**Background**

Operators teach and drive two-armed robots by moving a small pair of arms at a desk. The robot copies their pose. We need such a pair: hand-moved, six-axis teleoperation leader arms, one for each hand, each ending in a pistol grip. We expect to sell 150 pairs a year.

**Goals**

- Travel of at least 240° at the base, 150° at shoulder and elbow, and 240° at each of the three wrist axes.
- The wrist reaches at least 350 mm from the shoulder.
- An arm stays where it is when the hand lets go. The effort to move it can be set without tools.
- The grip's resting angle can be set without tools, over 60° fore and aft and 40° sideways. The reported attitude stays right within 2°.
- Each grip has a two-way thumb control, a proportional finger trigger and a button on each side.
- A status light shows on both sides of the arm.
- Between sessions the arm parks in one repeatable pose. A grip set down 2 mm off its place finds it.

**Constraints**

- Parked, the pair fits within 300 × 300 mm of desk and 170 mm of height. It weighs at most 1.4 kg.
- Each arm bolts to an existing pattern of four M6 holes, 68.75 × 70 mm.
- Each arm runs on 5 V and at most 5 W from one USB-C lead, which also carries data. On carts without a USB host it takes 12 to 30 V from an XT30 plug and speaks CAN.
- It survives an 8 N push at the middle of the grip, in any direction, at any reach and against any end of travel.
- No wires outside the arm, apart from the connecting leads.
- Indoor use, IP22.
- Making cost: aim for €1,500 a pair, tooling included.

The designer's answer:

## What the hand and the weight ask for

I choose links of 220 mm and 195 mm, which put the wrist 415 mm from the shoulder. The middle of the hand lies about 70 mm further out. An 8 N push there gives 8 × 0.485 ≈ 3.9 N m at the shoulder, as a tilt or against a stop.

I estimate 0.27 kg beyond the shoulder, with its centre 0.24 m out when the arm is stretched. That needs 0.27 × 9.81 × 0.24 ≈ 0.6 N m to hold. The elbow needs about 0.2 N m.

## Holding the arm up on 5 W

| Option | Result |
|---|---|
| Motors that hold the pose | Draw current whenever the arm hangs, need a stop circuit, and add six drives to the cost |
| Counterweight | 0.27 × 0.24 / 0.06 ≈ 1.1 kg per arm on a 60 mm tail: over the mass limit |
| Adjustable friction | No power and little mass, but the hand feels the drag |

Friction wins. Base, shoulder and elbow share one damper cartridge, so every piece of it is made 900 times a year instead of 300. That serves the cost aim.

## One cartridge for three joints

A knurled wheel between the two links turns on an M30 × 1 thread. Its lip squeezes a wave spring of 430 N/mm, which presses a thin steel plate on a friction lining.

- Full squeeze: 0.75 mm × 430 = 320 N.
- Full drag: 320 N × 0.4 × 15 mm mean radius = 1.9 N m, over 270° of the wheel.
- Wear: 0.6 N m needs about 0.25 mm of squeeze, so the lining may lose 0.5 mm.

The 0.3 mm brake plate is a diaphragm, clamped at its hub to the fixed body. It takes the drag without play, so joint motion does not unwind the wheel. A PTFE washer lets the wheel turn without dragging the plate.

Two 12 × 21 × 5 bearings sit 7.3 mm apart between centres. At a static rating of 1,040 N they bear 1,040 × 7.3 mm = 7.6 N m of tilt. The push asks most of the base's pair, with the arm straight up: 8 × 0.524 ≈ 4.2 N m. A collar on the shaft's hexagon carries the stop lug. At 3.9 N m the lug sees about 430 N, and its overhang puts about 660 N on the rear bearing.

| Axis | Travel | Needs | Has |
|---|---|---|---|
| Base | 290° | no weight torque on a level desk | 0 to 1.9 N m |
| Shoulder | 180° | 0.6 N m | 0 to 1.9 N m |
| Elbow | 170° | 0.2 N m | 0 to 1.9 N m |
| Three wrist axes | 270° each | about 0.035 N m, from a 50 g grip at 70 mm | grease drag only |

## A wrist that stays out of the hand's way

The three wrist axes meet in one point, which keeps the host's arithmetic simple. A right-angled link would reach every direction, but its two pivot faces would lie 29 mm apart. With a 45° link they are 17 mm apart, so I take 45°. The price is a cone of directions round the fourth axis that the grip's stem cannot enter.

The adjustable grip angle pays most of that back. The stem ends in an 8 mm ball, held in the barrel by a leaf spring. It leans up to 42.6° from the mouth's axis, which brings the stem within 3° of the fourth axis. A clamp with a socket screw would need a tool. Here a magnet in the ball and a 3D Hall sensor beside it report the angle, even if the ball slips.

The spring is 0.4 mm thick, lifts about 0.07 mm and should press with 71 to 107 N. Two contacts × 71 to 107 N × 0.2 × 4 mm ≈ 0.11 to 0.17 N m, 3.2 to 4.9 times what the grip's weight asks. A 0.3 mm spring would press with only 30 to 45 N and hold 0.05 to 0.07 N m: enough for the grip's weight, but not for the 0.09 N m that the ball must pass on to hold the wrist still.

With the stem against the mouth, 8 N × 70 mm on its 2.4 mm³ section modulus gives about 235 MPa. Annealed 303 yields at about that, so it is cold-drawn stainless steel, which yields at about 400 MPa. That steel also hardly disturbs the magnet's field.

## Links, light and wires

The upper arm is a milled channel with 3 mm side walls and a 1.8 mm floor. A long slot in it holds a translucent guide, lit by two LED strips and visible on both faces. Beside the slot, the 8 N push bends the channel with about 50 MPa; 6061-T6 yields at about 275 MPa.

The forearm is a 10 × 10 mm bar with a wire channel under a cover. Each damper shaft has a 6.8 mm bore that passes the harness with its plugs. Four thin wires go on through 2 mm bores in the wrist pins and a hollow pin to the ball's centre, where tilting does not pull on them.

## Parking

A ledge carries the upper arm at mid-length, and a magnetic cup takes the grip's butt. A 1 mm flare on the cup and a 2 mm chamfer on the butt guide a misplaced grip in. The two base axes stand 115 mm apart.

## Materials and processes at 150 pairs

Moulds for the two grip shells, at perhaps €8,000, would add €53 to each pair of the first year. Powder printing needs no tool and allows posts, pegs and lugs in one piece.

| Pieces | Material | Process |
|---|---|---|
| Base plates | 6061-T6 | laser-cut, countersunk |
| Housing, shoulder, links, rest | 6061-T6 | milled; pockets open to the cutter |
| Column, damper bodies, wheels, wrist barrel | 6061-T6 | turned, milled where needed |
| Damper shafts; stop collars | 7075-T6 | turned; milled |
| Ring nuts, ball stem, stem sleeve | stainless 303 | turned |
| Brake plate, ball spring | spring steel 301 | laser-cut, tumbled |
| Slide washer, friction lining | PTFE, phenolic | turned |
| Wrist pins; bushes | 42CrMo4, nickel-plated; phosphor bronze | turned |
| Grip, dock, arm and forearm covers | PA12 | powder-printed |
| Light guide | translucent resin | resin-printed |
| Boards | FR4 | reflowed |

The main bought parts are bearings, magnets, wave springs, clips, thumbstick, switches, sockets, LED strips and screws.

## Building and servicing it

1. Build the six cartridges.
2. Fix one to each column, and mount the column on the housing and the main board in it.
3. Fit the shoulder, then the upper arm with two cartridges, light and harness.
4. Clip the wrist link to the forearm, thread its wires, press on their plug at the elbow end, and close lid and cover.
5. Join forearm and elbow, then fit barrel, ball and grip; the wires' other plug goes on once they are through the stem.
6. Add dock, rest and plate, zero the sensors, and set the drag.

The hub caps sit on adhesive film and lift off to reach screws and boards. The shaft nut comes off for relining.

## Check against the brief

| Target | Verdict |
|---|---|
| Travel 240°, 150°, 150°, wrist 240° | Met: 290°, 180°, 170°, and 270° at each wrist axis; the arm must leave its rest before the base turns |
| Reach 350 mm | Met: 415 mm |
| Stays when released | Met at shoulder and elbow; missed at the wrist, where grease only slows the grip as it swings down. Each wrist axis needs a sprung friction washer with a finger-turned nut, set above 0.035 N m, which also cures the next line. When the two axes of the 45° link turn against each other, the ball must pass on at least 0.035 / sin 22.5° ≈ 0.09 N m. It holds 0.11 N m or more, so with the nuts set above 0.11 × sin 22.5° ≈ 0.042 N m it may slip first, so their adjustment must end there |
| Drag without tools | Met at base, shoulder and elbow, by the wheel; missed at the wrist, whose grease drag is fixed |
| Grip angle 60° and 40° | Met: 85° and 53° |
| Attitude within 2° | Missed by estimate: magnetic changes at the desk may shift the ball's reading by up to an estimated 2.6°, and play in the two wrist pins leaves it only 2 − 2 × 0.6 = 0.8°. The desk's field must be measured well clear of the arm's own magnets and subtracted; the sensor's place and the error that remains have to be tested |
| Controls | Met: two-axis thumbstick, trigger sensed over 12°, a button on each side |
| Light on both sides | Met: the guide shows through the upper arm's face and its cover |
| Parking, 2 mm off | Met for the grip and the first three joints, with 3 mm of lead-in; missed at the wrist, whose own angles depend on how the ball is set. Does the buyer need those to repeat too? |
| 300 × 300 × 170 mm | Met: about 255 × 260 × 142 mm |
| 1.4 kg | Met: 1.2 kg |
| Hole pattern | Met: Ø6.5 holes at 68.75 × 70 mm |
| 5 W | Met by estimate: light, sensors and controller take 5 V × (0.25 + 0.1) A ≈ 1.8 W; the same USB-C lead carries data |
| XT30 and CAN | Both provided, with a step-down converter for 12 to 30 V; CAN uses the USB-C socket's sideband pins and needs its own lead |
| 8 N push | To be tested; the damper bearings, the stem and, in bending, the upper arm hold by the sums above; the wrist pins, the forearm and the upper arm's twist have still to be worked out |
| No outside wires | Met: they run inside the links and through the joints' bores |
| IP22 | To be tested; the wrist has no seals, nor have the openings round thumbstick and trigger, so the boards there need a protective coating, not specified yet |
| €1,500 | Not costed; served by the shared cartridge, printed plastics and the lack of motors. Quotes for all pieces must settle it before release |

Weak spots that stay open:

- Drag set for the stretched arm feels heavy close in: 0.6 N m at 100 mm is 6 N. Operators have to try it.
- The wrist pins have 0.06 mm of play before plating and pressing. Over a 5.8 mm bush that is up to 0.6° per pivot. The finished fit must be specified closer, for the attitude's sake.
- A push at the grip's far end, about 120 mm from the ball, puts some 400 MPa on the stem and may bend it. Unless the buyer rules such a push out, the stem must be thicker.

I have yet to draw the wrist's friction washers and the sensor for the desk's field into the model that follows. I won't release it without both, nor before the buyer has answered the questions on parking and the stem.

design.py (build123d, millimetres) builds the pieces and their assembly, and ends with product, the parts list, where each made piece names the folder of its shop programs. Its other words: bodies: what moves as one, the first standing still; joins: how the copies of a body hold; joints: a tree, each at 0 in the pose drawn; flexible: thin and springy; stops: copies that meet at the end of a range; springs: their two ends; cables: drawn only; order: each copy with the way it comes from, and how far; show: about six seconds of the product at work; stands: false if it is held, hung or bolted down; mounted: what a wall, door or bench holds; yearly: how many are made in a year; spec: the ratings, loads, sizes and flows of such a product; tools: tool points with their payload. Part 1 of 3:

FILE: design.py
"""Teleoperation leader arms with six passive axes: a right-hand and a left-hand arm, parked in their docks."""
from collections import defaultdict
from functools import cache
from math import acos, asin, atan2, copysign, cos, degrees, hypot, radians, sin, sqrt, tan

from build123d import *


# Sizes are those of the right-hand arm: x outward, y from shoulder to elbow, z up, origin on the first axis.
SPREAD, SPLAY = 57.3, 1  # each base from the middle, and how far it is turned outward
SHOULDER_Z, UPPER_L, FORE_L, FORE_RISE = 77, 220, 195, 14
BALL_X, BALL_Z = 53, 117.2  # the three wrist axes meet in the ball
J4_LEAN, CRANK, J4_PARKED = 45, 45, 30
J1_SWING, J2_SWING, J3_SWING, WRIST_SWING = 145, 180, 170, 135
J4_MIDDLE = 75  # the middle of its swing, where the hand works

PITCH = {1.6: 0.35, 2: 0.4, 2.5: 0.45, 3: 0.5}
CLEAR = {1.6: 1.8, 2: 2.2, 2.5: 2.7, 3: 3.4}
SUNK_HEAD = {2: 4.5, 3: 6.7}  # ISO 10642
PILOT = 1.6  # for a 2 mm thread-forming screw
LEAD_IN = 0.3

# Base
PLATE_T, PLATE_W, PLATE_FRONT, PLATE_BACK, PLATE_R = 3, 81, -22, 129, 5
TONGUE_X, TONGUE_INNER, TONGUE_FRONT, TONGUE_R = 68, -24, 85, 10
MOUNT_D, MOUNT_X, MOUNT_Y, MOUNT_FRONT = 6.5, 68.75, 70, -8
HOUSING_W, HOUSING_L, HOUSING_Y, HOUSING_TOP, HOUSING_R, HOUSING_EDGE = 40, 101, 30, 15, 4, 1
HOUSING_WALL, HOUSING_ROOF, COLUMN_SEAT_D, COLUMN_SEAT, HARNESS_HOLE = 1.5, 2.5, 34.1, 0.5, 20
HOUSING_SCREWS = [(i * 15.5, HOUSING_Y + j * 46) for i in (-1, 1) for j in (-1, 1)]
MAIN_W, MAIN_L, MAIN_X, MAIN_Y, MAIN_TOP, MAIN_T = 32, 56, -2.4, 43, 6.7, 1.6
MAIN_SCREWS = [(MAIN_X + i * 12.5, MAIN_Y + j * 24.5) for i in (-1, 1) for j in (-1, 1)]
MAIN_PLUG_Y, MAIN_THREAD, BASE_THREAD = 19, 5.2, 6.5
USB_Y, USB_SIZE, USB_WINDOW = 30.5, (8.94, 3.26, 7.35), (9.6, 3.8)  # USB Type-C receptacle
XT_Y, XT_SIZE, XT_WINDOW = 48.5, (10.2, 5.2, 13), (11, 6)  # Amass XT30PW-M
SOCKET_X = -19.7  # 0.3 behind the wall's face, so that a USB plug seats fully
XT_PINS, XT_PIN_HOLE = [(SOCKET_X + 13.1, XT_Y + j * 2.5) for j in (1, -1)], 2.7
REST_X, REST_T, REST_Y, REST_L = -18.5, 7, 107.5, 33.5
REST_SLOT_W, REST_SLOT_Z, REST_SLOT_H, REST_FOOT_PITCH = 22, 28.5, 41, 27
GUIDE_T, GUIDE_BOTTOM, GUIDE_EDGE, GUIDE_LIP = 8.5, 50, 0.6, (3, 1.7)  # the ledge that the upper arm lies on, behind a lip
GUIDE_SCREW_Z, GUIDE_PITCH, GUIDE_SINK_D, GUIDE_SINK = 54, 23, 5.5, 3

# Damper joint, the same at base, shoulder and elbow; z = 0 on the fixed link's face, +z toward the moving hub.
# The wheel presses a brake plate on a flat lining through a wave spring: 0 to 320 N give 0 to 1.9 N m, evenly over 270 degrees; the outstretched arm needs 0.6 N m.
# The spring comes free 0.15 before the loose stop, and the lining may wear by 0.5. The wheel's thread is greased; the lining, beyond the wheel's lip, runs dry.
HUB_D, JOINT_GAP = 34, 12
WHEEL_PLAY, WHEEL_RIDGES, KNURL_DEPTH, KNURL_TWIST, WHEEL_EDGE = 0.6, 60, 0.3, 18, 0.3
WHEEL_THREAD, WHEEL_PITCH, WHEEL_TRAVEL, WHEEL_RELIEF, LIP_Z, LIP_BORE, SKIRT_BORE = 30, 1, 0.45, (30.4, 3.5), (5, 6), 24.6, 32
BODY_PILOT_D, BODY_PILOT, BODY_TUBE_D, BODY_END, BODY_THREAD = 28.6, 1, 24.4, 11.8, 3.7
BEARING, BEARING_SPACE, OUTER_LAND, INNER_LAND = (12, 21, 5), 2.3, 19, 14  # 6801, pressed into a K7 bore and clamped on a g6 journal
WAVE_SPRING, WAVES, SPRING_SQUEEZE = (31.6, 26.4, 1, 2.2), 4, 0.3  # outside, bore, both turns' thickness, free height
BRAKE_D, BRAKE_BORE, PRESSURE_BORE, PRESSURE_T, SLIDE_T, BRAKE_T = 31.7, 28.2, 25.2, 1.5, 0.5, 0.3
BRAKE_HUB_D, BRAKE_ARMS, BRAKE_SLIT, SLIT_ANGLE, STOP_FOOT = 24.8, 5, 0.3, 63, (26.1, 1.2)
FINE_PITCH, BRAKE_THREAD, ROTOR_THREAD, ROTOR_RELIEF, ROTOR_NUT_D, NUT_SLOT = 0.5, 23, 10, (9.3, 1.2), 12.8, (2, 0.6)
ROTOR_D, ROTOR_T, ROTOR_BORE, ROTOR_END, ROTOR_AF, ROTOR_HEX_Z, ROTOR_RIM_Z = 28, 6, 6.8, -5.7, 10.4, (-2.7, -0.8), (12.3, 13)  # the bore passes the harness's plugs
RADIAL_Z, RADIAL_SUNK, RADIAL_ANGLES, RADIAL_THREAD = 15, 0.25, (-60, 60, 180), 6.5
COLLAR_D, COLLAR_END, LUG_W, LUG_R, SECTOR_R, SECTOR_Z = 15, -3.6, 5, 10.9, 11.2, -3.8
JOINT_MAGNET = (16, 13, 2)
WEB_Z, WEB_BORE, ROOM_D, SEAT_SCREW_R, SEAT_ANGLES, SEAT_HEAD_D = -6, 16.8, 27.6, 12.7, (-120, 0, 120), 4.4
SENSOR_T, SENSOR_D, SENSOR_SCREW_R, SENSOR_ANGLES, SENSOR_EAR, SENSOR_PLUG_R = 0.8, 21, 12.4, (-60, 60), 4.4, 7.2
CAP_D, CAP_DEPTH, CAP_BOSS_D, RING_T = 30, 1.2, 17.5, 0.5
PRY_D, PRY_R, PRY_ANGLE = 3, 14.5, 21  # the notch beside the elbow's cap
INSULATOR = (22, 0.1)  # inside the caps that cover a board

# Column and shoulder
COLUMN_TOP = 33
COLUMN_ROOM_D, COLUMN_SCREW_R, COLUMN_ANGLES, COLUMN_THREAD = 31, 14.6, (-150, -30, 30, 150), 7
HEAD_BOTTOM, HEAD_TOP = COLUMN_TOP + JOINT_GAP, 58
FACE_X, CHEEK_T, CHEEK_EDGE, CHEEK_CORNER = 8, 11, 2, 7
HEAD_ROOM_D, HEAD_ROOF = 25, 2
RISER, RISER_X, RISER_L, RISER_WINDOW_R = (7, 4.4), 11.7, 19.5, 11.5  # a slot that passes the harness's plug
LID_D, LID_FLAT, LID_T, LID_LEDGE = 28, 6, 0.8, 2
CHEEK_COVER_W, CHEEK_COVER_Z, CHEEK_SCREW, CHEEK_THREAD = 31, (59, 70), (12.5, 62.5), 4.2

# Upper arm; z = 0 on its plain face
UPPER_X, UPPER_T, UPPER_HUB, UPPER_EDGE, UPPER_INNER_EDGE = -18, 8, 14, 1.5, 1
UPPER_FLOOR, UPPER_POCKET_W, UPPER_POCKET_END, HUB_ROOM_D, HUB_NOTCH = 1.8, 28, 19, 24, 8
LIGHT_PITCH, LIGHT_BORE, LIGHT_FRONT, LIGHT_FLANGE, LIGHT_BACK, LIGHT_PLAY, LIGHT_EDGE = 137, 10.5, 16, 18.4, 12.5, 0.3, 0.8
STRIP = (1.1, 130, 4)
COVER_W, COVER_T, COVER_END, HOOD_W, HOOD_END, HOOD_TOP, COVER_THREAD = 30, 1.5, 17.5, 18, 31, 13.6, 4.6
COVER_SCREWS = [(i * x, UPPER_L / 2 + y) for i in (-1, 1) for x, y in ((11.5, -89), (12.7, 0), (11.5, 89))]

# Forearm; it points along -y from the elbow
FORE_W, FORE_H, FORE_EDGE, FORE_BLEND, BRIDGE_T, BRIDGE_BLEND = 10, 10, 1, 6, 4, 4
FORE_MID_X, FORE_MID_Z = FACE_X + FORE_W / 2, (HUB_D - FORE_H) / 2
FORE_DROP = (SHOULDER_Z + FORE_L * sin(radians(FORE_RISE)) - BALL_Z) / cos(radians(FORE_RISE))
CHANNEL_W, CHANNEL_DEPTH, CHANNEL_END, CHANNEL_ANGLE = 4, 7.5, 170, 32
STRIP_W, STRIP_T, STRIP_START, STRIP_SCREW, STRIP_HOOK, STRIP_THREAD = 6.5, 1, 17, 176, 169, 4.8
STRIP_TONGUE, STRIP_TONGUE_PLAY = (9, 3, 2), 0.2
TIP_BORE, TIP_EDGE = 7.5, 0.5
TIP_DEPTH = 20
DUCT_D, DUCT_X, DUCT_LINER = 3, 14.6, (2.9, 2.4, 11)  # nylon sleeving: outside, bore, length
BRIDGE_CHANNEL, BRIDGE_KNEE_X, BRIDGE_LEGS, BRIDGE_SLANT = (3, 2), 21, (7.4, 11), 50
BRIDGE_LID, BRIDGE_LID_X, BRIDGE_LEDGE = (11, 0.3), (22, 31.4), 1

# Wrist; distances are from the ball's centre
WRIST_D, WRIST_GAP, PAD_T, BOSS_FACE, BARREL_FACE = 13, 0.5, 6, 24.5, 15.5
FORE_TIP = FORE_L + WRIST_D / 2
PIN_D, PIN_SEAT_D, PIN_BORE, PIN_WINDOW, PIN_TIP = 4, 5, 2, (1.8, -2.1), 1.1
PIN_PLAY = 0.06  # before the pin is plated and the bush pressed in
PIN_HEAD = (7.5, 2.5)
PIVOT_BUSH_D, PIVOT_NOSE_D, SEAT_DEPTH, SEAT_WEB, WRIST_MAGNET, MAGNET_PLAY = 5.8, 5.2, 4.3, 0.5, (8, 6, 1), 0.3
CLIP, CLIP_ROOM, CLIP_PLAY = (3.2, 7, 0.6), (7.4, 2.2), 0.1  # DIN 6799: groove, outside, thickness
C_POCKET_R, C_DEPTH, C_LEDGE, C_BOARD_T, C_BOARD_SWING = (3.2, 6), 3.2, 1, 0.8, 118
WRIST_LUG_R, WRIST_LUG_H, WRIST_LUG_ANGLE, GROOVE_R, GROOVE_DEPTH = (4.35, 5.75), 2.5, 45, (4.1, 5.95), 2.2  # the wrist's stops bear 1.5 N m
WAY_D, LEG_DUCT_X, LEG_DUCT_DEPTH = 1.8, 4.4, 2.1
BARREL_END, BARREL_EDGE, BARREL_FLAT, BARREL_FLAT_ENDS, FLAT_BLEND, BALL_D, BALL_LIP, LIP_FLARE = 9, 2, 3.5, (6.5, 9), 3, 8, 7.3, 1.75
KEEPER, KEEPER_SCREW = (10.6, 16.4, 0.4), (3.5, 6.2)
KEEPER_HOLE, KEEPER_TONGUE, KEEPER_NOTCH, KEEPER_THREAD = 3.3, (8.4, 11.3), (3, 1.7), 3.3
BALL_SLOT, SLOT_SWING, BALL_MAGNET, BALL_MAGNET_Z = 2.5, 40, (2, 2), 1.8
BALL_PIN_D, BALL_PIN_BORE, BALL_PIN_SEAT, BALL_PIN_Z, BALL_PIN_HEAD = 1.9, 1.25, 2.1, (2.5, 6.4), (2.8, 0.4)
BALL_BOARD, BALL_BOARD_Z, BALL_BOARD_LEDGE, BALL_BOARD_Y, BALL_ROOM_Y, BALL_LANDS_Z = (4.2, 4.8, 0.8), 4.7, 0.3, 2.6, (1.7, -1.6), 8.65
STEM_D, BALL_PLAY = 3, 0.04
STEM_END, STEM_BORE, STEM_AF = 85, 1.6, 2.6

# Grip; y = 0 on the stem, z from the desk
GRIP_W, GRIP_L, GRIP_R, GRIP_RAKE, GRIP_FOOT_Y, GRIP_WALL = 24, 35, 8, 40, 82, 2
BUTT_Z, DOCK_RIM, DOCK_FRONT_Z, DOCK_WALL, DOCK_PLAY = 15, 3.5, 10.5, 2.8, 0.4
DOCK_FLARE, BUTT_EDGE = 1, 2  # together they catch a grip that is set down 3 aside
DOCK_MAGNET, DOCK_SCREWS = (8, 3), [(0, 78), (0, 92)]
TOP_Z, TOP_UNDER, TOP_BACK, TOP_FRONT, TOP_KNEE, TOP_R = 95.2, 89.3, 26, -8.6, -3.4, 4
HINGE, HINGE_R, HINGE_PIN, FORK_GAP, TRIGGER_W, SPRING_GAP, TRIGGER_PULL = (-12.2, 86.2), 3.8, (2.5, 20), 15.8, 15.2, 7.4, 12
TRIGGER_CROWN = [(-18, 86.5, 0, 3), (-14, 82.4, 0, 3.5), (-8.4, 75, 0, 5), (-5, 66, 0, 5.5), (-4.4, 59, 0, 5.5), (-4.2, 56, 0.4, 5.5), (-3.4, 54, 2, 5), (-1.8, 52.6, 5, 4)]  # y, z, narrowing, corner
TRIGGER_FRONT = [(-16, 84.1), (-16, 53)]
TRIGGER_TOE = [(-1.5, 53), (2.4, 55.2), (5.6, 59.4)]
TRIGGER_BACK = [(5.8, 62), (1.8, 71.5), (-5, 79), (-9, 84.1)]
GUARD_W, GUARD_BOTTOM, GUARD_EDGE = 19, 57, [(-9.8, 82.2), (-5.8, 78.5), (1, 71), (5, 61), (3.4, 57)]
HEEL, TRIGGER_MAGNET, TRIGGER_POST_D = (4.2, 4.8), (4, 3), 4.5
SPRING_WIRE, SPRING_R, SPRING_PITCH, SPRING_TURNS, SPRING_LEGS, SPRING_SLANT, SPRING_PRELOAD = 1, 2.7, 1.1, 5, (7, 6), 30, 48  # 3 to 5 N at the blade's middle
SLEEVE_AF, SLEEVE_TOP, SLEEVE_FLANGE = 5.5, 103, (17.6, 1)
SLEEVE_D, SLEEVE_BOTTOM, SLEEVE_SCREW_X = 8, 89.6, 6.3
STEM_BEARING, BUSH_D, BUSH_Z, SLEEVE_ROOM_D = (3, 6, 2), 4, (99.5, 102.5), 4.5  # MR63; the bush takes the stem's bending
STEM_COLLAR_D, STEM_LUG_R, STEM_LUG_W, STEM_SCREW_Z, STEM_SCREW_L = 8, 7, 3, 87.6, 2.5
STICK_Y, STICK_HOLE, STICK_STEM, STICK_DISC, STICK_TOP, STICK_TILT = 17.2, 11.5, 5.5, (14.2, 4), 104.7, 15
STICK_BOX, STICK_PIVOT, STICK_LEVER, STICK_SOCKET_D, STICK_SKIRT_Z = (13, 7), 4.2, (2.5, 11.5), 2.4, 5
STICK_PIN, STICK_PIN_HOLE, STICK_PIN_PITCH, STICK_PIN_ROW = (0.6, 2.2), 0.9, 2.5, 5  # the stick is soldered from below, in plated holes
STICK_X_PINS = [(k * STICK_PIN_PITCH, STICK_Y - STICK_PIN_ROW) for k in (-1, 0, 1)]
STICK_Y_PINS = [(STICK_PIN_ROW, STICK_Y + k * STICK_PIN_PITCH) for k in (-1, 0, 1)]
STICK_LEGS = [(i * STICK_PIN_ROW, STICK_Y + j * STICK_PIN_ROW) for i in (-1, 1) for j in (-1, 1)]  # its frame's legs take the thumb's force
TOP_BOARD_Z, TOP_BOARD_T, TOP_BOARD_W, TOP_BOARD_Y = 82.8, 1, 18.6, (-3.5, 23.8)
TOP_SCREWS, TOP_PLUG_Y, STEM_PLUG_Y = [(i * 6.8, 7) for i in (-1, 1)], 17, 5.5
SIDE_SCREW, GRIP_SCREW_HEAD = (17.6, 85.6), 3.8
SHELL_HOLE, SHELL_SINK, SHELL_DRAW = 2.4, 4.2, 0.2  # the shells' countersinks lie low, so that the screws draw their rims up tight against the head
HEAD_INSERT, DOCK_INSERT, LEGS_W = (2, 3), (3, 4), 19.7
BUTTON_Z, BUTTON_SIZE, BUTTON_PROUD = 53, (19.5, 11.5), 1.2
GRIP_BOARD, GRIP_BOARD_T, GRIP_PEGS, GRIP_PLUG_X, BUTT_SCREW, BUTT_LUG = (17, -22, 27), 1.6, (-15, 14), 2, (-3, 6), (16.5, 5.5, 6)
SWITCH_W, SWITCH_BODY, SWITCH_H, SWITCH_KNOB, SWITCH_TRAVEL = 6, 3.5, 5, 3.5, 0.25
BUTTON_PAD, PAD_FITTED = (4, 1.5), 1  # foam that takes up the print's scatter between button and switch

HUB_R = HUB_D / 2
UP, DOWN = (Align.CENTER, Align.CENTER, Align.MIN), (Align.CENTER, Align.CENTER, Align.MAX)


# ---------------------------------------------------------------- features

def polar(r, angle):
    """A point r from the origin, turned by angle from +y."""
    return -r * sin(radians(angle)), r * cos(radians(angle))


def facing(at, way, x=None):
    return Location(Plane(at, x_dir=x, z_dir=way))


def drill(d, depth):
    Cylinder(d / 2, depth, align=DOWN, mode=Mode.SUBTRACT)


def pointed(d, depth):
    """A hole with the drill's point at its end."""
    drill(d, depth)
    with Locations((0, 0, -depth)):
        Cone(0, d / 2, 0.3 * d, align=DOWN, mode=Mode.SUBTRACT)


def tap(d, depth):
    drill(d, depth)
    drill(d - PITCH[d], depth + 2 * PITCH[d])


def countersink(d, depth, sunk=0.1):
    """Clearance hole for an ISO 10642 screw whose top lies sunk under the face."""
    r = SUNK_HEAD[d] / 2 + sunk
    drill(CLEAR[d], depth)
    Cone(CLEAR[d] / 2, r, r - CLEAR[d] / 2, align=DOWN, mode=Mode.SUBTRACT)


@cache
def revolved(profile):
    with BuildPart() as part:
        with BuildSketch(Plane.XZ):
            Polygon(*profile, align=None)
        revolve(axis=Axis.Z)
    return part.part


def turn(outside, inside=()):
    """A round body from its outside and inside lines, (radius, z), each rising."""
    inside = inside or [(0, outside[0][1]), (0, outside[-1][1])]
    add(revolved((*outside, *inside[::-1])))


def shaft(d, z0, z1, first=0.0, last=0.0):
    """A length of a turned line, with a chamfer at its first and last end (negative in a bore)."""
    r = d / 2
    return ([(r - first, z0), (r, z0 + abs(first))] if first else [(r, z0)]) + ([(r, z1 - abs(last)), (r - last, z1)] if last else [(r, z1)])


def milled(shape, r):
    """The part of a pocket's outline that a corner radius r leaves."""
    return Sketch([Face(w.offset_2d(r)) for f in shape.faces() for w in f.outer_wire().offset_2d(-r).wires()])


def sector(r, swing, pin):
    """The room that a pin or lug of that width sweeps through, swing to each side of +y."""
    with BuildSketch() as room:
        Circle(r)
        Polygon((0, 0), *[polar(3 * r, a) for a in (swing, 180, -swing)], align=None, mode=Mode.SUBTRACT)
        for side in (-1, 1):
            with Locations(Rot(0, 0, side * swing)):
                Rectangle(pin, r, align=(Align.CENTER, Align.MIN))
        Circle(r, mode=Mode.INTERSECT)
    return room.sketch


def band(radii, swing):
    """A piece of a ring, swing to each side of +y."""
    with BuildSketch() as piece:
        Circle(radii[1])
        Circle(radii[0], mode=Mode.SUBTRACT)
        Polygon((0, 0), *[polar(3 * radii[1], swing + k * (90 - swing / 2)) for k in range(5)], align=None, mode=Mode.SUBTRACT)
    return piece.sketch


def hexagon(across_flats):
    """With flats toward +x and -x."""
    with BuildSketch() as outline:
        RegularPolygon(across_flats / 2, 6, major_radius=False, rotation=30)
    return outline.sketch


def radial_places(z, r=HUB_R - RADIAL_SUNK):
    """Three places round a hub, facing outward: those of its countersunk screws' heads, unless r is given."""
    return [facing((*polar(r, a), z), (*polar(1, a), 0)) for a in RADIAL_ANGLES]


def radial_holes(z, frame=Location(), counterbored=False):
    r = SUNK_HEAD[2] / 2 + 0.05
    with Locations(*[frame * p for p in radial_places(z)]):
        countersink(2, HUB_R - ROTOR_D / 2 + 0.5, 0.05)
        if counterbored:
            Cylinder(r, HUB_R / 2, align=UP, mode=Mode.SUBTRACT)
        else:
            Cone(r, r + 1, 1, align=UP, mode=Mode.SUBTRACT)


SEAT_SCREWS = [polar(SEAT_SCREW_R, a) for a in SEAT_ANGLES]
SENSOR_SCREWS = [polar(SENSOR_SCREW_R, a) for a in SENSOR_ANGLES]
COLUMN_SCREWS = [polar(COLUMN_SCREW_R, a) for a in COLUMN_ANGLES]


def stop_sector(swing, middle=0):
    """The track of a stop collar's lug in a fixed link."""
    return milled(Rot(0, 0, middle) * sector(SECTOR_R, swing, LUG_W), 1.05)


def sensor_room(column=False):
    """The room behind a fixed link's web, for the sensor board and the screws' heads."""
    with BuildSketch() as room:
        Circle((COLUMN_ROOM_D if column else ROOM_D) / 2)
        for a in COLUMN_ANGLES if column else ():
            with Locations(Rot(0, 0, a) * Pos(0, COLUMN_SCREW_R + 2)):
                SlotCenterToCenter(4, 4.6, rotation=90, mode=Mode.SUBTRACT)
        for screws, d in ((SEAT_SCREWS, SEAT_HEAD_D), (SENSOR_SCREWS, SENSOR_EAR + 0.4)):
            with Locations(*screws):
                Circle(d / 2)
    return milled(room.sketch, 2.1) if column else room.sketch


@cache
def joint_seat(thick, swing, middle=0, column=False):
    """What is cut from a fixed link for a damper joint: pilot, stop sector, screw holes, and the room of the sensor board."""
    with BuildPart() as seat:
        Cylinder(BODY_PILOT_D / 2, BODY_PILOT, align=DOWN)
        Cylinder(WEB_BORE / 2, -WEB_Z, align=DOWN)
        extrude(stop_sector(swing, middle), SECTOR_Z, dir=(0, 0, 1))
        extrude(Pos(0, 0, WEB_Z) * sensor_room(column), -thick - WEB_Z, dir=(0, 0, 1))
        for screws, d in ((SEAT_SCREWS, CLEAR[2]), (SENSOR_SCREWS, 1.6)):
            with Locations(*screws):
                Cylinder(d / 2, -WEB_Z, align=DOWN)
        if not column:
            with Locations((0, 0, -thick)):
                Cylinder(CAP_D / 2, CAP_DEPTH, align=UP)
    return seat.part


def rotor_seat():
    """In a moving hub's face: the rotor stops on its rim."""
    drill(SKIRT_BORE, ROTOR_RIM_Z[1] - JOINT_GAP)
    drill(ROTOR_D, ROTOR_T)


WEB_BACK = SEAT_DEPTH + SEAT_WEB
SEAT_BORES = ((WRIST_MAGNET[0] + MAGNET_PLAY, WRIST_MAGNET[2]), (PIVOT_BUSH_D, SEAT_DEPTH), (PIN_D + 0.2, WEB_BACK))


def stop_groove():
    return milled(band(GROOVE_R, WRIST_SWING + WRIST_LUG_ANGLE / 2), 0.55)


def wrist_seat(face):
    """The seats of magnet and bush and the stop lug's groove, in the face that a pad of the wrist link turns on; +y is the groove's middle."""
    with Locations(face):
        for bore in SEAT_BORES:
            drill(*bore)
    extrude(face * stop_groove(), GROOVE_DEPTH, dir=-Plane(face).z_dir, mode=Mode.SUBTRACT)


# ---------------------------------------------------------------- base

BALL_Y = UPPER_L - FORE_L * cos(radians(FORE_RISE)) - FORE_DROP * sin(radians(FORE_RISE))
MOUNT_HOLES = [(i * MOUNT_X / 2, MOUNT_FRONT + j * MOUNT_Y) for i in (-1, 1) for j in (0, 1)]
REST_SCREWS = [(REST_X, REST_Y + j * REST_FOOT_PITCH / 2) for j in (-1, 1)]
PLATE_SCREWS = [*HOUSING_SCREWS, *REST_SCREWS, *[(BALL_X + x, BALL_Y + y) for x, y in DOCK_SCREWS]]


@cache
def make_base_plate_right():
    half = PLATE_W / 2
    with BuildPart() as plate:
        with BuildSketch() as outline:
            Polygon((-half, PLATE_FRONT), (half, PLATE_FRONT), (half, TONGUE_FRONT), (TONGUE_X, TONGUE_FRONT), (TONGUE_X, PLATE_BACK),
                    (TONGUE_INNER, PLATE_BACK), (TONGUE_INNER, TONGUE_FRONT), (-half, TONGUE_FRONT), align=None)
            fillet([v for v in outline.vertices() if v.X > half + 1], TONGUE_R)
            fillet([v for v in outline.vertices() if abs(v.X) < half + 1], PLATE_R)
            with Locations(*MOUNT_HOLES):
                Circle(MOUNT_D / 2, mode=Mode.SUBTRACT)
        extrude(amount=PLATE_T)
        with Locations(*[facing((x, y, 0), (0, 0, -1)) for x, y in PLATE_SCREWS]):
            countersink(3, PLATE_T)
    return plate.part


def make_base_plate_left():
    return mirror(make_base_plate_right(), Plane.YZ)


HOUSING_CEILING = HOUSING_TOP - HOUSING_ROOF
USB_Z, XT_Z = MAIN_TOP + USB_SIZE[1] / 2, MAIN_TOP + XT_SIZE[1] / 2


def housing_outline():
    with BuildSketch() as outline:
        with Locations((0, HOUSING_Y)):
            RectangleRounded(HOUSING_W, HOUSING_L, HOUSING_R)
    return outline.sketch


def housing_room(posts):
    with BuildSketch() as room:
        with Locations((0, HOUSING_Y)):
            Rectangle(HOUSING_W - 2 * HOUSING_WALL, HOUSING_L - 2 * HOUSING_WALL)
        with Locations(*[(x + copysign(3, x), y + copysign(3, y)) for x, y in HOUSING_SCREWS]):
            RectangleRounded(12, 12, 2.2, mode=Mode.SUBTRACT)
        if posts:  # that carry the main board
            with Locations(*[(x + copysign(5, x), y) for x, y in MAIN_SCREWS]):
                SlotCenterToCenter(10, 4.4, mode=Mode.SUBTRACT)
    return milled(room.sketch, 2.2)


def housing_windows():
    with BuildSketch(Plane.YZ.offset(-HOUSING_W / 2)) as windows:
        with Locations((USB_Y, USB_Z)):
            RectangleRounded(*USB_WINDOW, 1.6)
        with Locations((XT_Y, XT_Z)):
            RectangleRounded(*XT_WINDOW, 1.05)
    return windows.sketch


def make_base_housing():
    with BuildPart() as housing:
        extrude(Pos(0, 0, PLATE_T) * housing_outline(), HOUSING_TOP - PLATE_T)
        chamfer(housing.edges().group_by(Axis.Z)[-1], HOUSING_EDGE)
        extrude(housing_room(posts=False), MAIN_TOP, dir=(0, 0, 1), mode=Mode.SUBTRACT)
        extrude(housing_room(posts=True), HOUSING_CEILING, dir=(0, 0, 1), mode=Mode.SUBTRACT)
        with Locations(*[facing((x, y, MAIN_TOP), (0, 0, -1)) for x, y in MAIN_SCREWS]):
            tap(2, MAIN_THREAD)
        with Locations(*[facing((x, y, PLATE_T), (0, 0, -1)) for x, y in HOUSING_SCREWS]):
            tap(3, BASE_THREAD)
        with Locations((0, 0, HOUSING_TOP)):  # the column's seat
            drill(COLUMN_SEAT_D, COLUMN_SEAT)
            drill(HARNESS_HOLE, HOUSING_ROOF)
            with Locations(*[(y, x) for x, y in COLUMN_SCREWS]):
                drill(CLEAR[2.5], HOUSING_ROOF)
        extrude(housing_windows(), HOUSING_WALL, mode=Mode.SUBTRACT)
    return housing.part


COLUMN_H = COLUMN_TOP - HOUSING_TOP + COLUMN_SEAT
COLUMN_OUTSIDE = shaft(HUB_D, -COLUMN_H, 0, LEAD_IN, LEAD_IN)


def make_column():
    with BuildPart() as column:
        turn(COLUMN_OUTSIDE)
        add(joint_seat(COLUMN_H, J1_SWING, column=True), mode=Mode.SUBTRACT)
        with Locations(*[facing((x, y, -COLUMN_H), (0, 0, -1)) for x, y in COLUMN_SCREWS]):
            tap(2.5, COLUMN_THREAD)
    return column.part


REST_TOP = SHOULDER_Z - HUB_R
GUIDE_SCREWS = [(i * GUIDE_PITCH / 2, GUIDE_SCREW_Z) for i in (-1, 1)]
REST_FEET = [facing((i * REST_FOOT_PITCH / 2, PLATE_T, -REST_T / 2), (0, -1, 0)) for i in (-1, 1)]


def rest_outline():
    with BuildSketch() as outline:
        with Locations((0, PLATE_T)):
            Rectangle(REST_L, REST_TOP - PLATE_T, align=(Align.CENTER, Align.MIN))
        with Locations((0, REST_SLOT_Z)):
            SlotOverall(REST_SLOT_H, REST_SLOT_W, rotation=90, mode=Mode.SUBTRACT)
    return outline.sketch


def make_arm_rest():
    with BuildPart() as rest:  # x along the arm, y up, z toward the guide
        extrude(rest_outline(), -REST_T)
        with Locations(*GUIDE_SCREWS):
            drill(2.5, REST_T)
        with Locations(*REST_FEET):
            tap(3, BASE_THREAD)
    return rest.part


def guide_outline():
    with BuildSketch() as outline:
        with Locations((0, GUIDE_BOTTOM)):
            Rectangle(REST_L, REST_TOP + GUIDE_LIP[1] - GUIDE_BOTTOM, align=(Align.CENTER, Align.MIN))
        fillet(outline.vertices().group_by(Axis.Y)[-1], 1.5)
    return outline.sketch


def make_rest_guide():
    with BuildPart() as guide:
        extrude(guide_outline(), GUIDE_T)
        chamfer(guide.edges().group_by(Axis.Z)[-1], GUIDE_EDGE)
        with Locations((0, REST_TOP)):
            Box(REST_L, GUIDE_LIP[1], GUIDE_T - GUIDE_LIP[0], align=(Align.CENTER, Align.MIN, Align.MIN), mode=Mode.SUBTRACT)
        with Locations(*[(x, y, GUIDE_T) for x, y in GUIDE_SCREWS]):
            drill(CLEAR[2.5], GUIDE_T)
            drill(GUIDE_SINK_D, GUIDE_SINK)
    return guide.part


# ---------------------------------------------------------------- damper joint

FRONT_BEARING_Z = -BODY_PILOT + BEARING[2] + BEARING_SPACE
BEARINGS_END = FRONT_BEARING_Z + BEARING[2]
WHEEL_Z = (WHEEL_PLAY, JOINT_GAP - WHEEL_PLAY)
BODY_FLANGE, STOP_Z = LIP_Z[0] - WHEEL_TRAVEL, LIP_Z[1] + WHEEL_TRAVEL  # the wheel's lip meets these at the ends of its travel
PRESSURE_Z = LIP_Z[1] + WAVE_SPRING[3] - SPRING_SQUEEZE
BRAKE_Z = PRESSURE_Z + PRESSURE_T + SLIDE_T
LINING_Z, ROTOR_TOP, ROTOR_NECK = BRAKE_Z + BRAKE_T, JOINT_GAP + ROTOR_T - 0.2, ROTOR_HEX_Z[0] - ROTOR_RELIEF[1]
BODY_OUTSIDE = [*shaft(BODY_PILOT_D - 0.04, -BODY_PILOT, 0, LEAD_IN), *shaft(WHEEL_THREAD, 0, BODY_FLANGE, 0.7, 0.7)[1:], *shaft(BODY_TUBE_D, BODY_FLANGE, STOP_Z), *shaft(BRAKE_THREAD, STOP_Z, BODY_END, 0, LEAD_IN)]
BODY_INSIDE = [*shaft(BEARING[1], -BODY_PILOT, BEARINGS_END, -LEAD_IN), *shaft(OUTER_LAND, BEARINGS_END, BODY_END)]
ROTOR_SHANK = [*shaft(BEARING[0] - 0.01, ROTOR_HEX_Z[0], BEARINGS_END, LEAD_IN), *shaft(INNER_LAND, BEARINGS_END, JOINT_GAP), *shaft(BRAKE_BORE - 0.1, JOINT_GAP, ROTOR_RIM_Z[0]), *shaft(BRAKE_D, *ROTOR_RIM_Z)]
ROTOR_FLANGE = shaft(ROTOR_D - 0.04, ROTOR_RIM_Z[1], ROTOR_TOP, 0, 0.5)
ROTOR_OUTSIDE = [*shaft(ROTOR_THREAD, ROTOR_END, ROTOR_NECK, LEAD_IN), *shaft(ROTOR_RELIEF[0], ROTOR_NECK, ROTOR_HEX_Z[0]), *ROTOR_SHANK, *ROTOR_FLANGE]
ROTOR_INSIDE = shaft(ROTOR_BORE, ROTOR_END, ROTOR_TOP, -LEAD_IN, -1.5)
WHEEL_OUTSIDE = shaft(HUB_D, *WHEEL_Z, WHEEL_EDGE, WHEEL_EDGE)
WHEEL_INSIDE = [*shaft(WHEEL_THREAD, WHEEL_Z[0], WHEEL_RELIEF[1]), *shaft(WHEEL_RELIEF[0], WHEEL_RELIEF[1], LIP_Z[0]), *shaft(LIP_BORE, *LIP_Z), *shaft(SKIRT_BORE, LIP_Z[1], WHEEL_Z[1], 0, -0.15)]
SPACER_OUTSIDE, SPACER_INSIDE = shaft(BEARING[1] - 0.05, 0, BEARING_SPACE), shaft(OUTER_LAND - 0.4, 0, BEARING_SPACE)
INNER_SPACER_OUTSIDE, INNER_SPACER_INSIDE = shaft(INNER_LAND, 0, BEARING_SPACE), shaft(BEARING[0] + 0.1, 0, BEARING_SPACE)
STOP_OUTSIDE = [*shaft(STOP_FOOT[0], STOP_Z, STOP_Z + STOP_FOOT[1]), *shaft(BRAKE_HUB_D, STOP_Z + STOP_FOOT[1], BRAKE_Z)]
STOP_INSIDE = shaft(BRAKE_THREAD + 0.1, STOP_Z, BRAKE_Z, -0.15)
SLIDE_OUTSIDE, SLIDE_INSIDE = shaft(BRAKE_D, BRAKE_Z - SLIDE_T, BRAKE_Z), shaft(BRAKE_BORE, BRAKE_Z - SLIDE_T, BRAKE_Z)
LINING_OUTSIDE, LINING_INSIDE = shaft(BRAKE_D, LINING_Z, ROTOR_RIM_Z[0]), shaft(BRAKE_BORE, LINING_Z, ROTOR_RIM_Z[0])
BRAKE_NUT, ROTOR_NUT = (BRAKE_HUB_D, BRAKE_THREAD, BODY_END - LINING_Z), (ROTOR_NUT_D, ROTOR_THREAD, COLLAR_END - ROTOR_END)
COLLAR_FACE = -BODY_PILOT - 0.2
CAP_OUTSIDE = [*shaft(CAP_D - 0.1, -CAP_DEPTH, -RING_T), *shaft(CAP_BOSS_D, -RING_T, 0)]
BODY_HOLES = [facing((x, y, -BODY_PILOT), (0, 0, -1)) for x, y in SEAT_SCREWS]


def make_joint_body():
    with BuildPart() as body:
        turn(BODY_OUTSIDE, BODY_INSIDE)
        with Locations(*BODY_HOLES):
            tap(2, BODY_THREAD)
    return body.part


def make_joint_rotor():
    with BuildPart() as rotor:
        turn(ROTOR_OUTSIDE, ROTOR_INSIDE)
        with BuildSketch(Plane.XY.offset(ROTOR_HEX_Z[0])):  # the hexagon that keys the stop collar
            Circle(BEARING[0])
            add(hexagon(ROTOR_AF - 0.02), mode=Mode.SUBTRACT)
        extrude(amount=ROTOR_HEX_Z[1] - ROTOR_HEX_Z[0], mode=Mode.SUBTRACT)
        with Locations(*radial_places(RADIAL_Z, ROTOR_D / 2)):
            tap(2, RADIAL_THREAD)
    return rotor.part


def make_damping_wheel():
    step, middle = 360 / WHEEL_RIDGES, sum(WHEEL_Z) / 2
    ridges = [polar(HUB_R + (0.15 if k % 2 else -KNURL_DEPTH), k * step / 2) for k in range(2 * WHEEL_RIDGES)]
    with BuildPart() as wheel:
        turn(WHEEL_OUTSIDE, WHEEL_INSIDE)
        with BuildPart(mode=Mode.INTERSECT):  # herringbone knurl
            add(Solid.extrude_linear_with_rotation(Face(Pos(0, 0, middle) * Wire.make_polygon(ridges)), (0, 0, middle), (0, 0, middle), KNURL_TWIST))
            mirror(about=Plane.XY.offset(middle))
    return wheel.part


def make_bearing_spacer():
    with BuildPart() as spacer:
        turn(SPACER_OUTSIDE, SPACER_INSIDE)
    return spacer.part


def make_inner_spacer():
    with BuildPart() as spacer:
        turn(INNER_SPACER_OUTSIDE, INNER_SPACER_INSIDE)
    return spacer.part


def lugged(d, lug_r, lug_w, corner):
    """A round outline with a lug toward +y; a 2 mm cutter leaves the fillets at its root."""
    with BuildSketch() as outline:
        Rectangle(lug_w, 2 * lug_r, align=(Align.CENTER, Align.MIN))
        Circle(lug_r, mode=Mode.INTERSECT)
        fillet([v for v in outline.vertices() if v.Y > 1 and abs(v.X) > 1], corner)
        Circle(d / 2)
        fillet([v for v in outline.vertices() if abs(abs(v.X) - lug_w / 2) < 0.01 and Vector(v).length < d / 2 + 0.01], 1.05)
    return outline.sketch


def stop_outline():
    return lugged(COLLAR_D, LUG_R, LUG_W, 0.65)


def make_stop_collar():
    """Its lug meets the ends of the fixed link's sector. At 6 N m there, 12 N at the hand at full reach, the rear bearing comes to its static rating."""
    with BuildPart() as collar:
        extrude(Pos(0, 0, COLLAR_END) * stop_outline(), COLLAR_FACE - COLLAR_END, dir=(0, 0, 1))
        turn(shaft(INNER_LAND, COLLAR_FACE, -BODY_PILOT))
        extrude(hexagon(ROTOR_AF), COLLAR_END, mode=Mode.SUBTRACT)
    return collar.part


def ring_nut(d, thread_d, t):
    """A round nut with two slots in its face for a peg spanner."""
    with BuildPart() as nut:
        turn(shaft(d, 0, t), shaft(thread_d, 0, t))
        with Locations((0, 0, t)):
            Box(d, *NUT_SLOT, align=DOWN, mode=Mode.SUBTRACT)
    return nut.part


def make_rotor_nut():
    """Clamps the stop collar and both inner rings; threadlocker holds it and fills the hexagon's play."""
    return ring_nut(*ROTOR_NUT)


def make_brake_nut():
    """Clamps the brake plate and the wheel stop on the joint body; set with threadlocker."""
    return ring_nut(*BRAKE_NUT)


def make_wheel_stop():
    with BuildPart() as stop:
        turn(STOP_OUTSIDE, STOP_INSIDE)
    return stop.part


def make_pressure_ring():
    """It slides on the wheel stop, whose foot keeps it in place when the spring is let go."""
    return ring(BRAKE_D, PRESSURE_BORE, PRESSURE_T)


def make_slide_washer():
    with BuildPart() as washer:
        turn(SLIDE_OUTSIDE, SLIDE_INSIDE)
    return washer.part


def make_brake_plate():
    """A diaphragm: its five arms let the rim follow the lining, and take the torque to the clamped hub without play."""
    inner, outer = (BRAKE_HUB_D + BRAKE_SLIT) / 2, (BRAKE_BORE - BRAKE_SLIT) / 2
    with BuildSketch() as slit:
        for r, side in ((inner, -1), (outer, 1)):
            SlotArc(Edge.make_three_point_arc(*[polar(r, side * SLIT_ANGLE * k / 2) for k in range(3)]), BRAKE_SLIT)
        add(band((BRAKE_HUB_D / 2, BRAKE_BORE / 2), 2))
    with BuildPart() as plate:
        with BuildSketch():
            Circle(BRAKE_D / 2)
            Circle(BRAKE_THREAD / 2 + 0.05, mode=Mode.SUBTRACT)
            with PolarLocations(0, BRAKE_ARMS):
                add(slit.sketch, mode=Mode.SUBTRACT)
        extrude(amount=BRAKE_T)
    return plate.part


def make_friction_lining():
    with BuildPart() as lining:
        turn(LINING_OUTSIDE, LINING_INSIDE)
    return lining.part


def ring(d, bore, t):
    with BuildPart() as part:
        Cylinder(d / 2, t, align=UP)
        Cylinder(bore / 2, t, align=UP, mode=Mode.SUBTRACT)
    return part.part


def make_hub_cap():
    with BuildPart() as cap:
        turn(CAP_OUTSIDE)
    return cap.part


def make_hub_ring():
    return ring(CAP_D - 0.2, CAP_BOSS_D + 0.2, RING_T)


def joint_board():
    with BuildPart() as board:
        with BuildSketch() as outline:
            Circle(SENSOR_D / 2)
            for a in SENSOR_ANGLES:
                with Locations(Rot(0, 0, a) * Pos(0, SENSOR_SCREW_R - 2)):
                    SlotCenterToCenter(4, SENSOR_EAR, rotation=90)
            fillet([v for v in outline.vertices() if abs(v.Y) > 1 and abs(Vector(v).length - SENSOR_D / 2) < 0.01], 1)
            Circle(ROTOR_BORE / 2, mode=Mode.SUBTRACT)
            with Locations(*SENSOR_SCREWS):
                Circle(CLEAR[1.6] / 2, mode=Mode.SUBTRACT)
        extrude(amount=SENSOR_T)
    return board.part


# One bare board; the three carry sensors that answer at different addresses.
def make_j1_board():
    return joint_board()


def make_j2_board():
    return joint_board()


def make_j3_board():
    return joint_board()


# ---------------------------------------------------------------- shoulder (+y toward the cheek)

CHEEK_SEAT = facing((0, FACE_X, SHOULDER_Z), (0, -1, 0), (1, 0, 0))
CHEEK_SCREWS = [(i * CHEEK_SCREW[0], CHEEK_SCREW[1]) for i in (-1, 1)]


def lid_outline(inset):
    with BuildSketch() as lid:
        Circle(LID_D / 2 - inset)
        with Locations((0, LID_FLAT - inset)):
            Rectangle(HUB_D, HUB_D, align=(Align.CENTER, Align.MIN), mode=Mode.SUBTRACT)
        fillet([v for v in lid.vertices() if v.Y > 1], 4.2)
    return lid.sketch


def cheek_cover_outline(inset):
    with BuildSketch() as cover:
        with Locations((0, sum(CHEEK_COVER_Z) / 2)):
            RectangleRounded(CHEEK_COVER_W - 2 * inset, CHEEK_COVER_Z[1] - CHEEK_COVER_Z[0] - 2 * inset, 3.2 - inset)
    return cover.sketch


def cheek_outline(r, bottom, corner=0):
    with BuildSketch(Plane.XZ.offset(-FACE_X - CHEEK_T)) as outline:
        with Locations((0, SHOULDER_Z)):
            Circle(r)
            Rectangle(2 * r, SHOULDER_Z - bottom, align=(Align.CENTER, Align.MAX))
        if corner:
            fillet(outline.vertices().group_by(Axis.Y)[0], corner)
    return outline.sketch


def cheek_face():
    """The cheek's outer face, inside its chamfer."""
    return cheek_outline(HUB_R - CHEEK_EDGE, HEAD_BOTTOM + 0.5, CHEEK_CORNER)


def head_outline():
    with BuildSketch(Plane.XY.offset(HEAD_BOTTOM)) as outline:
        Circle(HUB_R)
        Rectangle(HUB_D, FACE_X + CHEEK_T, align=(Align.CENTER, Align.MIN))
    return outline.sketch


def riser_outline():
    with BuildSketch(Plane.XY.offset(HEAD_BOTTOM)) as riser:
        with Locations((0, RISER_X)):
            SlotOverall(*RISER)
    return riser.sketch


def riser_window():  # through the cheek's web
    with BuildSketch(Plane(CHEEK_SEAT)) as window:
        with Locations((0, -RISER_WINDOW_R)):
            SlotOverall(*RISER)
    return window.sketch


def make_shoulder():
    with BuildPart() as shoulder:
        extrude(head_outline(), HEAD_TOP - HEAD_BOTTOM)
        extrude(cheek_outline(HUB_R, HEAD_BOTTOM), CHEEK_T)
        extrude(cheek_face(), FACE_X + CHEEK_T + HUB_D, dir=(0, -1, 0), taper=-45, mode=Mode.INTERSECT)
        add(CHEEK_SEAT * joint_seat(CHEEK_T, J2_SWING / 2), mode=Mode.SUBTRACT)
        with Locations(facing((0, 0, HEAD_BOTTOM), (0, 0, -1))):  # the rotor's seat and the harness's way
            rotor_seat()
            drill(HEAD_ROOM_D, HEAD_TOP - HEAD_ROOF - HEAD_BOTTOM)
        extrude(riser_outline(), RISER_L, mode=Mode.SUBTRACT)
        extrude(riser_window(), WEB_Z, mode=Mode.SUBTRACT)
        radial_holes(COLUMN_TOP + RADIAL_Z, counterbored=True)
        extrude(Pos(0, 0, HEAD_TOP) * lid_outline(0), -LID_T, dir=(0, 0, 1), mode=Mode.SUBTRACT)
        extrude(Pos(0, 0, HEAD_TOP) * lid_outline(LID_LEDGE), -HEAD_ROOF, dir=(0, 0, 1), mode=Mode.SUBTRACT)
        extrude(Plane.XZ.offset(-FACE_X) * cheek_cover_outline(0), LID_T, dir=(0, 1, 0), mode=Mode.SUBTRACT)
        with Locations(*[facing((x, FACE_X + LID_T, z), (0, -1, 0)) for x, z in CHEEK_SCREWS]):
            tap(2, CHEEK_THREAD)
    return shoulder.part


def make_head_lid():
    with BuildPart() as lid:
        extrude(lid_outline(0.15), LID_T)
    return lid.part


def make_cheek_cover():
    with BuildPart() as cover:
        with BuildSketch() as outline:
            add(cheek_cover_outline(0.15))
            with Locations((0, SHOULDER_Z)):
                Circle(WHEEL_THREAD / 2 + 0.4, mode=Mode.SUBTRACT)
            with Locations(*CHEEK_SCREWS):
                Circle(CLEAR[2] / 2, mode=Mode.SUBTRACT)
        extrude(amount=LID_T)
    return cover.part


# ---------------------------------------------------------------- upper arm (+y toward the elbow, +z toward the cover)

UPPER_HUBS = [facing((0, y, UPPER_HUB + JOINT_GAP), (0, 0, -1), (i, 0, 0)) for y, i in ((0, -1), (UPPER_L, 1))]  # the frames of its two rotors
INNER_EDGE_END = HUB_R + 2


def light_slot(w):
    with BuildSketch() as slot:
        with Locations((0, UPPER_L / 2)):
            SlotCenterToCenter(LIGHT_PITCH, w, rotation=90)
    return slot.sketch

def upper_outline():
    with BuildSketch() as outline:
        with Locations((0, UPPER_L / 2)):
            SlotCenterToCenter(UPPER_L, HUB_D, rotation=90)
    return outline.sketch


def upper_pocket():
    with BuildSketch() as pocket:
        with Locations((0, UPPER_L / 2)):
            Rectangle(UPPER_POCKET_W, UPPER_L - 2 * UPPER_POCKET_END)
            Rectangle(HUB_NOTCH, UPPER_L)
        with Locations(*[(x + copysign(3, x), y) for x, y in COVER_SCREWS]):
            SlotCenterToCenter(6, 4.2, mode=Mode.SUBTRACT)
    return milled(pocket.sketch, 2.1)


def make_upper_arm():
    with BuildPart() as arm:
        with BuildSketch():
            add(upper_outline())
            add(light_slot(LIGHT_FRONT + LIGHT_PLAY), mode=Mode.SUBTRACT)
        extrude(amount=UPPER_T)
        bottom = arm.faces().sort_by(Axis.Z)[0]
        chamfer(bottom.outer_wire().edges(), UPPER_EDGE)
        chamfer(arm.faces().sort_by(Axis.Z)[0].inner_wires()[0].edges(), LIGHT_EDGE)
        for i in (-1, 1):
            with BuildSketch(Plane.XY.offset(UPPER_T - UPPER_INNER_EDGE - 0.5)):
                with Locations((i * (HUB_R + 0.6), UPPER_L / 2)):
                    SlotCenterToCenter(UPPER_L - 2 * INNER_EDGE_END, 0.2, rotation=90)
            extrude(amount=UPPER_INNER_EDGE + 1, taper=-45, mode=Mode.SUBTRACT)
        with Locations((0, 0, UPPER_T), (0, UPPER_L, UPPER_T)):
            Cylinder(HUB_R, UPPER_HUB - UPPER_T, align=UP)
        extrude(Pos(0, 0, UPPER_FLOOR) * upper_pocket(), UPPER_HUB, dir=(0, 0, 1), mode=Mode.SUBTRACT)
        with Locations((0, 0, UPPER_HUB), (0, UPPER_L, UPPER_HUB)):
            rotor_seat()
            drill(HUB_ROOM_D, UPPER_HUB)
        with Locations((0, 0, CAP_DEPTH), (0, UPPER_L, CAP_DEPTH)):
            drill(CAP_D, CAP_DEPTH)
        for hub in UPPER_HUBS:
            radial_holes(RADIAL_Z, hub)
        with Locations(*[(x, y, UPPER_T) for x, y in COVER_SCREWS]):
            tap(2, COVER_THREAD)
    return arm.part


def make_light_guide():
    with BuildPart() as guide:
        extrude(Pos(0, 0, LIGHT_EDGE) * light_slot(LIGHT_FRONT), UPPER_FLOOR - LIGHT_EDGE)
        extrude(Pos(0, 0, UPPER_FLOOR) * light_slot(LIGHT_FLANGE), UPPER_T - UPPER_FLOOR)
        extrude(Pos(0, 0, UPPER_T) * light_slot(LIGHT_BACK), COVER_T)
        extrude(light_slot(LIGHT_BORE), UPPER_HUB, mode=Mode.SUBTRACT)
        chamfer(guide.faces().sort_by(Axis.Z)[0].inner_wires()[0].edges(), 1.5)
    return guide.part


def make_arm_cover():
    with BuildPart() as cover:
        with BuildSketch(Plane.XY.offset(UPPER_T)):
            with Locations((0, UPPER_L / 2)):
                RectangleRounded(COVER_W, UPPER_L - 2 * COVER_END, 3)
        extrude(amount=COVER_T)
        chamfer(cover.edges().group_by(Axis.Z)[-1], 0.5)
        for y in (0, UPPER_L):  # a hood over the harness at each hub
            with BuildPart() as hood:
                with BuildSketch(Plane.XY.offset(UPPER_T)):
                    with Locations((0, y)):
                        RectangleRounded(HOOD_W, 2 * HOOD_END, 4)
                extrude(amount=HOOD_TOP - UPPER_T)
                fillet(hood.edges().group_by(Axis.Z)[-1], 2)
                with Locations((0, y, UPPER_T)):
                    Box(HOOD_W - 2 * COVER_T - 1, 2 * (HOOD_END - COVER_T - 1), HOOD_TOP - UPPER_T - COVER_T, align=UP, mode=Mode.SUBTRACT)
            with Locations((0, y, UPPER_T)):
                Box(HOOD_W - 2 * COVER_T - 1, 2 * (HOOD_END - COVER_T - 1), COVER_T, align=UP, mode=Mode.SUBTRACT)
                Cylinder(HUB_R + 0.3, UPPER_HUB, align=UP, mode=Mode.SUBTRACT)
        with Locations((0, UPPER_L / 2, UPPER_T)):
            Box(COVER_W, UPPER_L - 2 * 14.5, UPPER_HUB, align=UP, mode=Mode.INTERSECT)
        extrude(light_slot(LIGHT_BACK + LIGHT_PLAY), UPPER_HUB, mode=Mode.SUBTRACT)
        with Locations(*[(x, y, UPPER_HUB) for x, y in COVER_SCREWS]):
            drill(2.4, UPPER_HUB)
    return cover.part


# ---------------------------------------------------------------- forearm

WRIST_CENTRE = Vector(BALL_X, -FORE_L, -FORE_DROP)
J4_FRAME = facing(WRIST_CENTRE, (-sin(radians(J4_LEAN)), 0, cos(radians(J4_LEAN))), (0, -1, 0))
BOSS_SEAT = J4_FRAME * Pos(0, 0, BOSS_FACE) * Rot(0, 180, 0)
ELBOW_SEAT = facing((FACE_X, 0, 0), (-1, 0, 0), (0, sin(radians(CHANNEL_ANGLE)), cos(radians(CHANNEL_ANGLE))))  # its -y points at the channel
ELBOW_MIDDLE = 180 - CHANNEL_ANGLE - FORE_RISE - J3_SWING / 2
CHANNEL_BEND = FORE_MID_Z / tan(radians(CHANNEL_ANGLE))
CHANNEL_LEG = Pos(-CHANNEL_BEND, FORE_MID_Z) * Rot(0, 0, -CHANNEL_ANGLE)  # its +x points at the elbow's axis
BOSS_GROOVE = BOSS_SEAT * Rot(0, 0, 180 - J4_MIDDLE)
PRY_NOTCH = facing((FACE_X + FORE_W, *polar(PRY_R, 90 - PRY_ANGLE)), (1, 0, 0))
TIP, DUCT = (facing((x, -FORE_TIP, FORE_MID_Z), (0, -1, 0)) for x in (FORE_MID_X, DUCT_X))
STRIP_FASTENING = facing((FACE_X, -STRIP_SCREW, FORE_MID_Z), (-1, 0, 0))
BRIDGE_KNEE = Pos(BRIDGE_KNEE_X, -FORE_L) * Rot(0, 0, 90 - BRIDGE_SLANT)  # its +y points along the slanting leg
EDGE_END = -FORE_L + WRIST_D / 2 + BRIDGE_BLEND + 1  # the bar's upper chamfer runs out here


def fore_outline(beyond=0):
    """Hub and bar, seen along the elbow's axis."""
    with BuildSketch(Plane.YZ.offset(FACE_X)) as outline:
        Circle(HUB_R)
        with Locations((0, HUB_R)):
            Rectangle(FORE_TIP + beyond, FORE_H, align=(Align.MAX, Align.MAX))
        fillet(outline.vertices().sort_by_distance((-HUB_R, HUB_R - FORE_H))[0], FORE_BLEND)
    return outline.sketch


def fore_channel():  # the harness's channel in the bar's inner face
    with BuildSketch(Plane.YZ.offset(FACE_X)) as channel:
        with Locations((-(CHANNEL_BEND + CHANNEL_END) / 2, FORE_MID_Z)):
            SlotCenterToCenter(CHANNEL_END - CHANNEL_BEND, CHANNEL_W)
        with Locations(CHANNEL_LEG * Pos(5, 0)):
            SlotCenterToCenter(10, CHANNEL_W)
    return channel.sketch


def bridge_way(w):
    """The wires' way in the bridge's top: one leg from the fourth axis, and one that slants back to the depth of the tip's bore."""
    with BuildSketch(Plane.XY.offset(HUB_R)) as way:
        for knee, length in zip((Pos(BRIDGE_KNEE.position) * Rot(0, 0, -90), BRIDGE_KNEE), BRIDGE_LEGS):
            with Locations(knee * Pos(0, length / 2)):
                SlotCenterToCenter(length, w, rotation=90)
    return way.sketch


def bridge_recess(inset=0):
    """The lid's, over the wires' way and the clip's pocket."""
    with BuildSketch(Plane.XY.offset(HUB_R)) as recess:
        add(Pos(0, 0, -HUB_R) * bridge_way(BRIDGE_CHANNEL[0] + 2 * (BRIDGE_LEDGE - inset)))
        with Locations((sum(BRIDGE_LID_X) / 2, -FORE_L)):
            SlotCenterToCenter(BRIDGE_LID_X[1] - BRIDGE_LID_X[0], BRIDGE_LID[0] - 2 * inset)
    return recess.sketch


def clip_pocket():
    """Behind the boss's web; the clip slides in along its floor."""
    with BuildSketch(Plane(J4_FRAME * Pos(0, 0, BOSS_FACE + WEB_BACK))) as pocket:
        with Locations((0, CLIP[1] / 2)):
            SlotCenterToCenter(CLIP[1], CLIP_ROOM[0], rotation=90)
    return pocket.sketch


@cache
def make_forearm_right():
    outer, side = FACE_X + FORE_W, -FORE_L + WRIST_D / 2
    on_axis = lambda z: BALL_X - (z + FORE_DROP) * tan(radians(J4_LEAN))
    with BuildPart() as bridge:
        with BuildSketch(Plane.XY.offset(HUB_R)) as plan:
            Polygon((outer - 2, -FORE_TIP), (BALL_X, -FORE_TIP), (BALL_X, side), (outer, side), (outer, EDGE_END + 4), (outer - 2, EDGE_END + 4), align=None)
            fillet(plan.vertices().sort_by_distance((outer, side, HUB_R))[0], BRIDGE_BLEND)
        extrude(amount=-BRIDGE_T)
        split(bisect_by=Plane((on_axis(0), 0, 0), z_dir=-Plane(J4_FRAME).y_dir))
        with Locations(J4_FRAME * Pos(0, 0, BOSS_FACE)):
            Cylinder(WRIST_D / 2, 20, align=UP)
        split(bisect_by=Plane.XY.offset(HUB_R), keep=Keep.BOTTOM)
        with BuildSketch(Plane.YZ.offset(outer - FORE_EDGE - 0.5)):
            with Locations((EDGE_END + 5, HUB_R + 0.6)):
                SlotCenterToCenter(10, 0.2)
        extrude(amount=FORE_EDGE + 1, taper=-45, mode=Mode.SUBTRACT)
    with BuildPart() as arm:
        extrude(fore_outline(5), FORE_W)
        chamfer(arm.edges().group_by(Axis.X)[-1], FORE_EDGE)
        chamfer(arm.edges().group_by(Axis.X)[0], FORE_EDGE / 2)
        split(bisect_by=Plane.XZ.offset(FORE_TIP), keep=Keep.BOTTOM)
        add(bridge.part)
        add(ELBOW_SEAT * joint_seat(FORE_W, J3_SWING / 2, ELBOW_MIDDLE), mode=Mode.SUBTRACT)
        extrude(fore_channel(), CHANNEL_DEPTH, mode=Mode.SUBTRACT)
        with Locations(TIP):
            drill(TIP_BORE, TIP_DEPTH)
            Cone(TIP_BORE / 2, TIP_BORE / 2 + TIP_EDGE, TIP_EDGE, align=DOWN, mode=Mode.SUBTRACT)
        with Locations(DUCT):
            drill(DUCT_D, FORE_TIP - CHANNEL_END)
        with Locations(STRIP_FASTENING):
            tap(2.5, STRIP_THREAD)
        with Locations(PRY_NOTCH):
            drill(PRY_D, CAP_DEPTH)
        wrist_seat(BOSS_GROOVE)
        extrude(clip_pocket(), WRIST_D, mode=Mode.SUBTRACT)
        extrude(bridge_way(BRIDGE_CHANNEL[0]), -BRIDGE_CHANNEL[1], mode=Mode.SUBTRACT)
        extrude(bridge_recess(), -BRIDGE_LID[1], mode=Mode.SUBTRACT)
    return arm.part


def make_forearm_left():
    return mirror(make_forearm_right(), Plane.YZ)
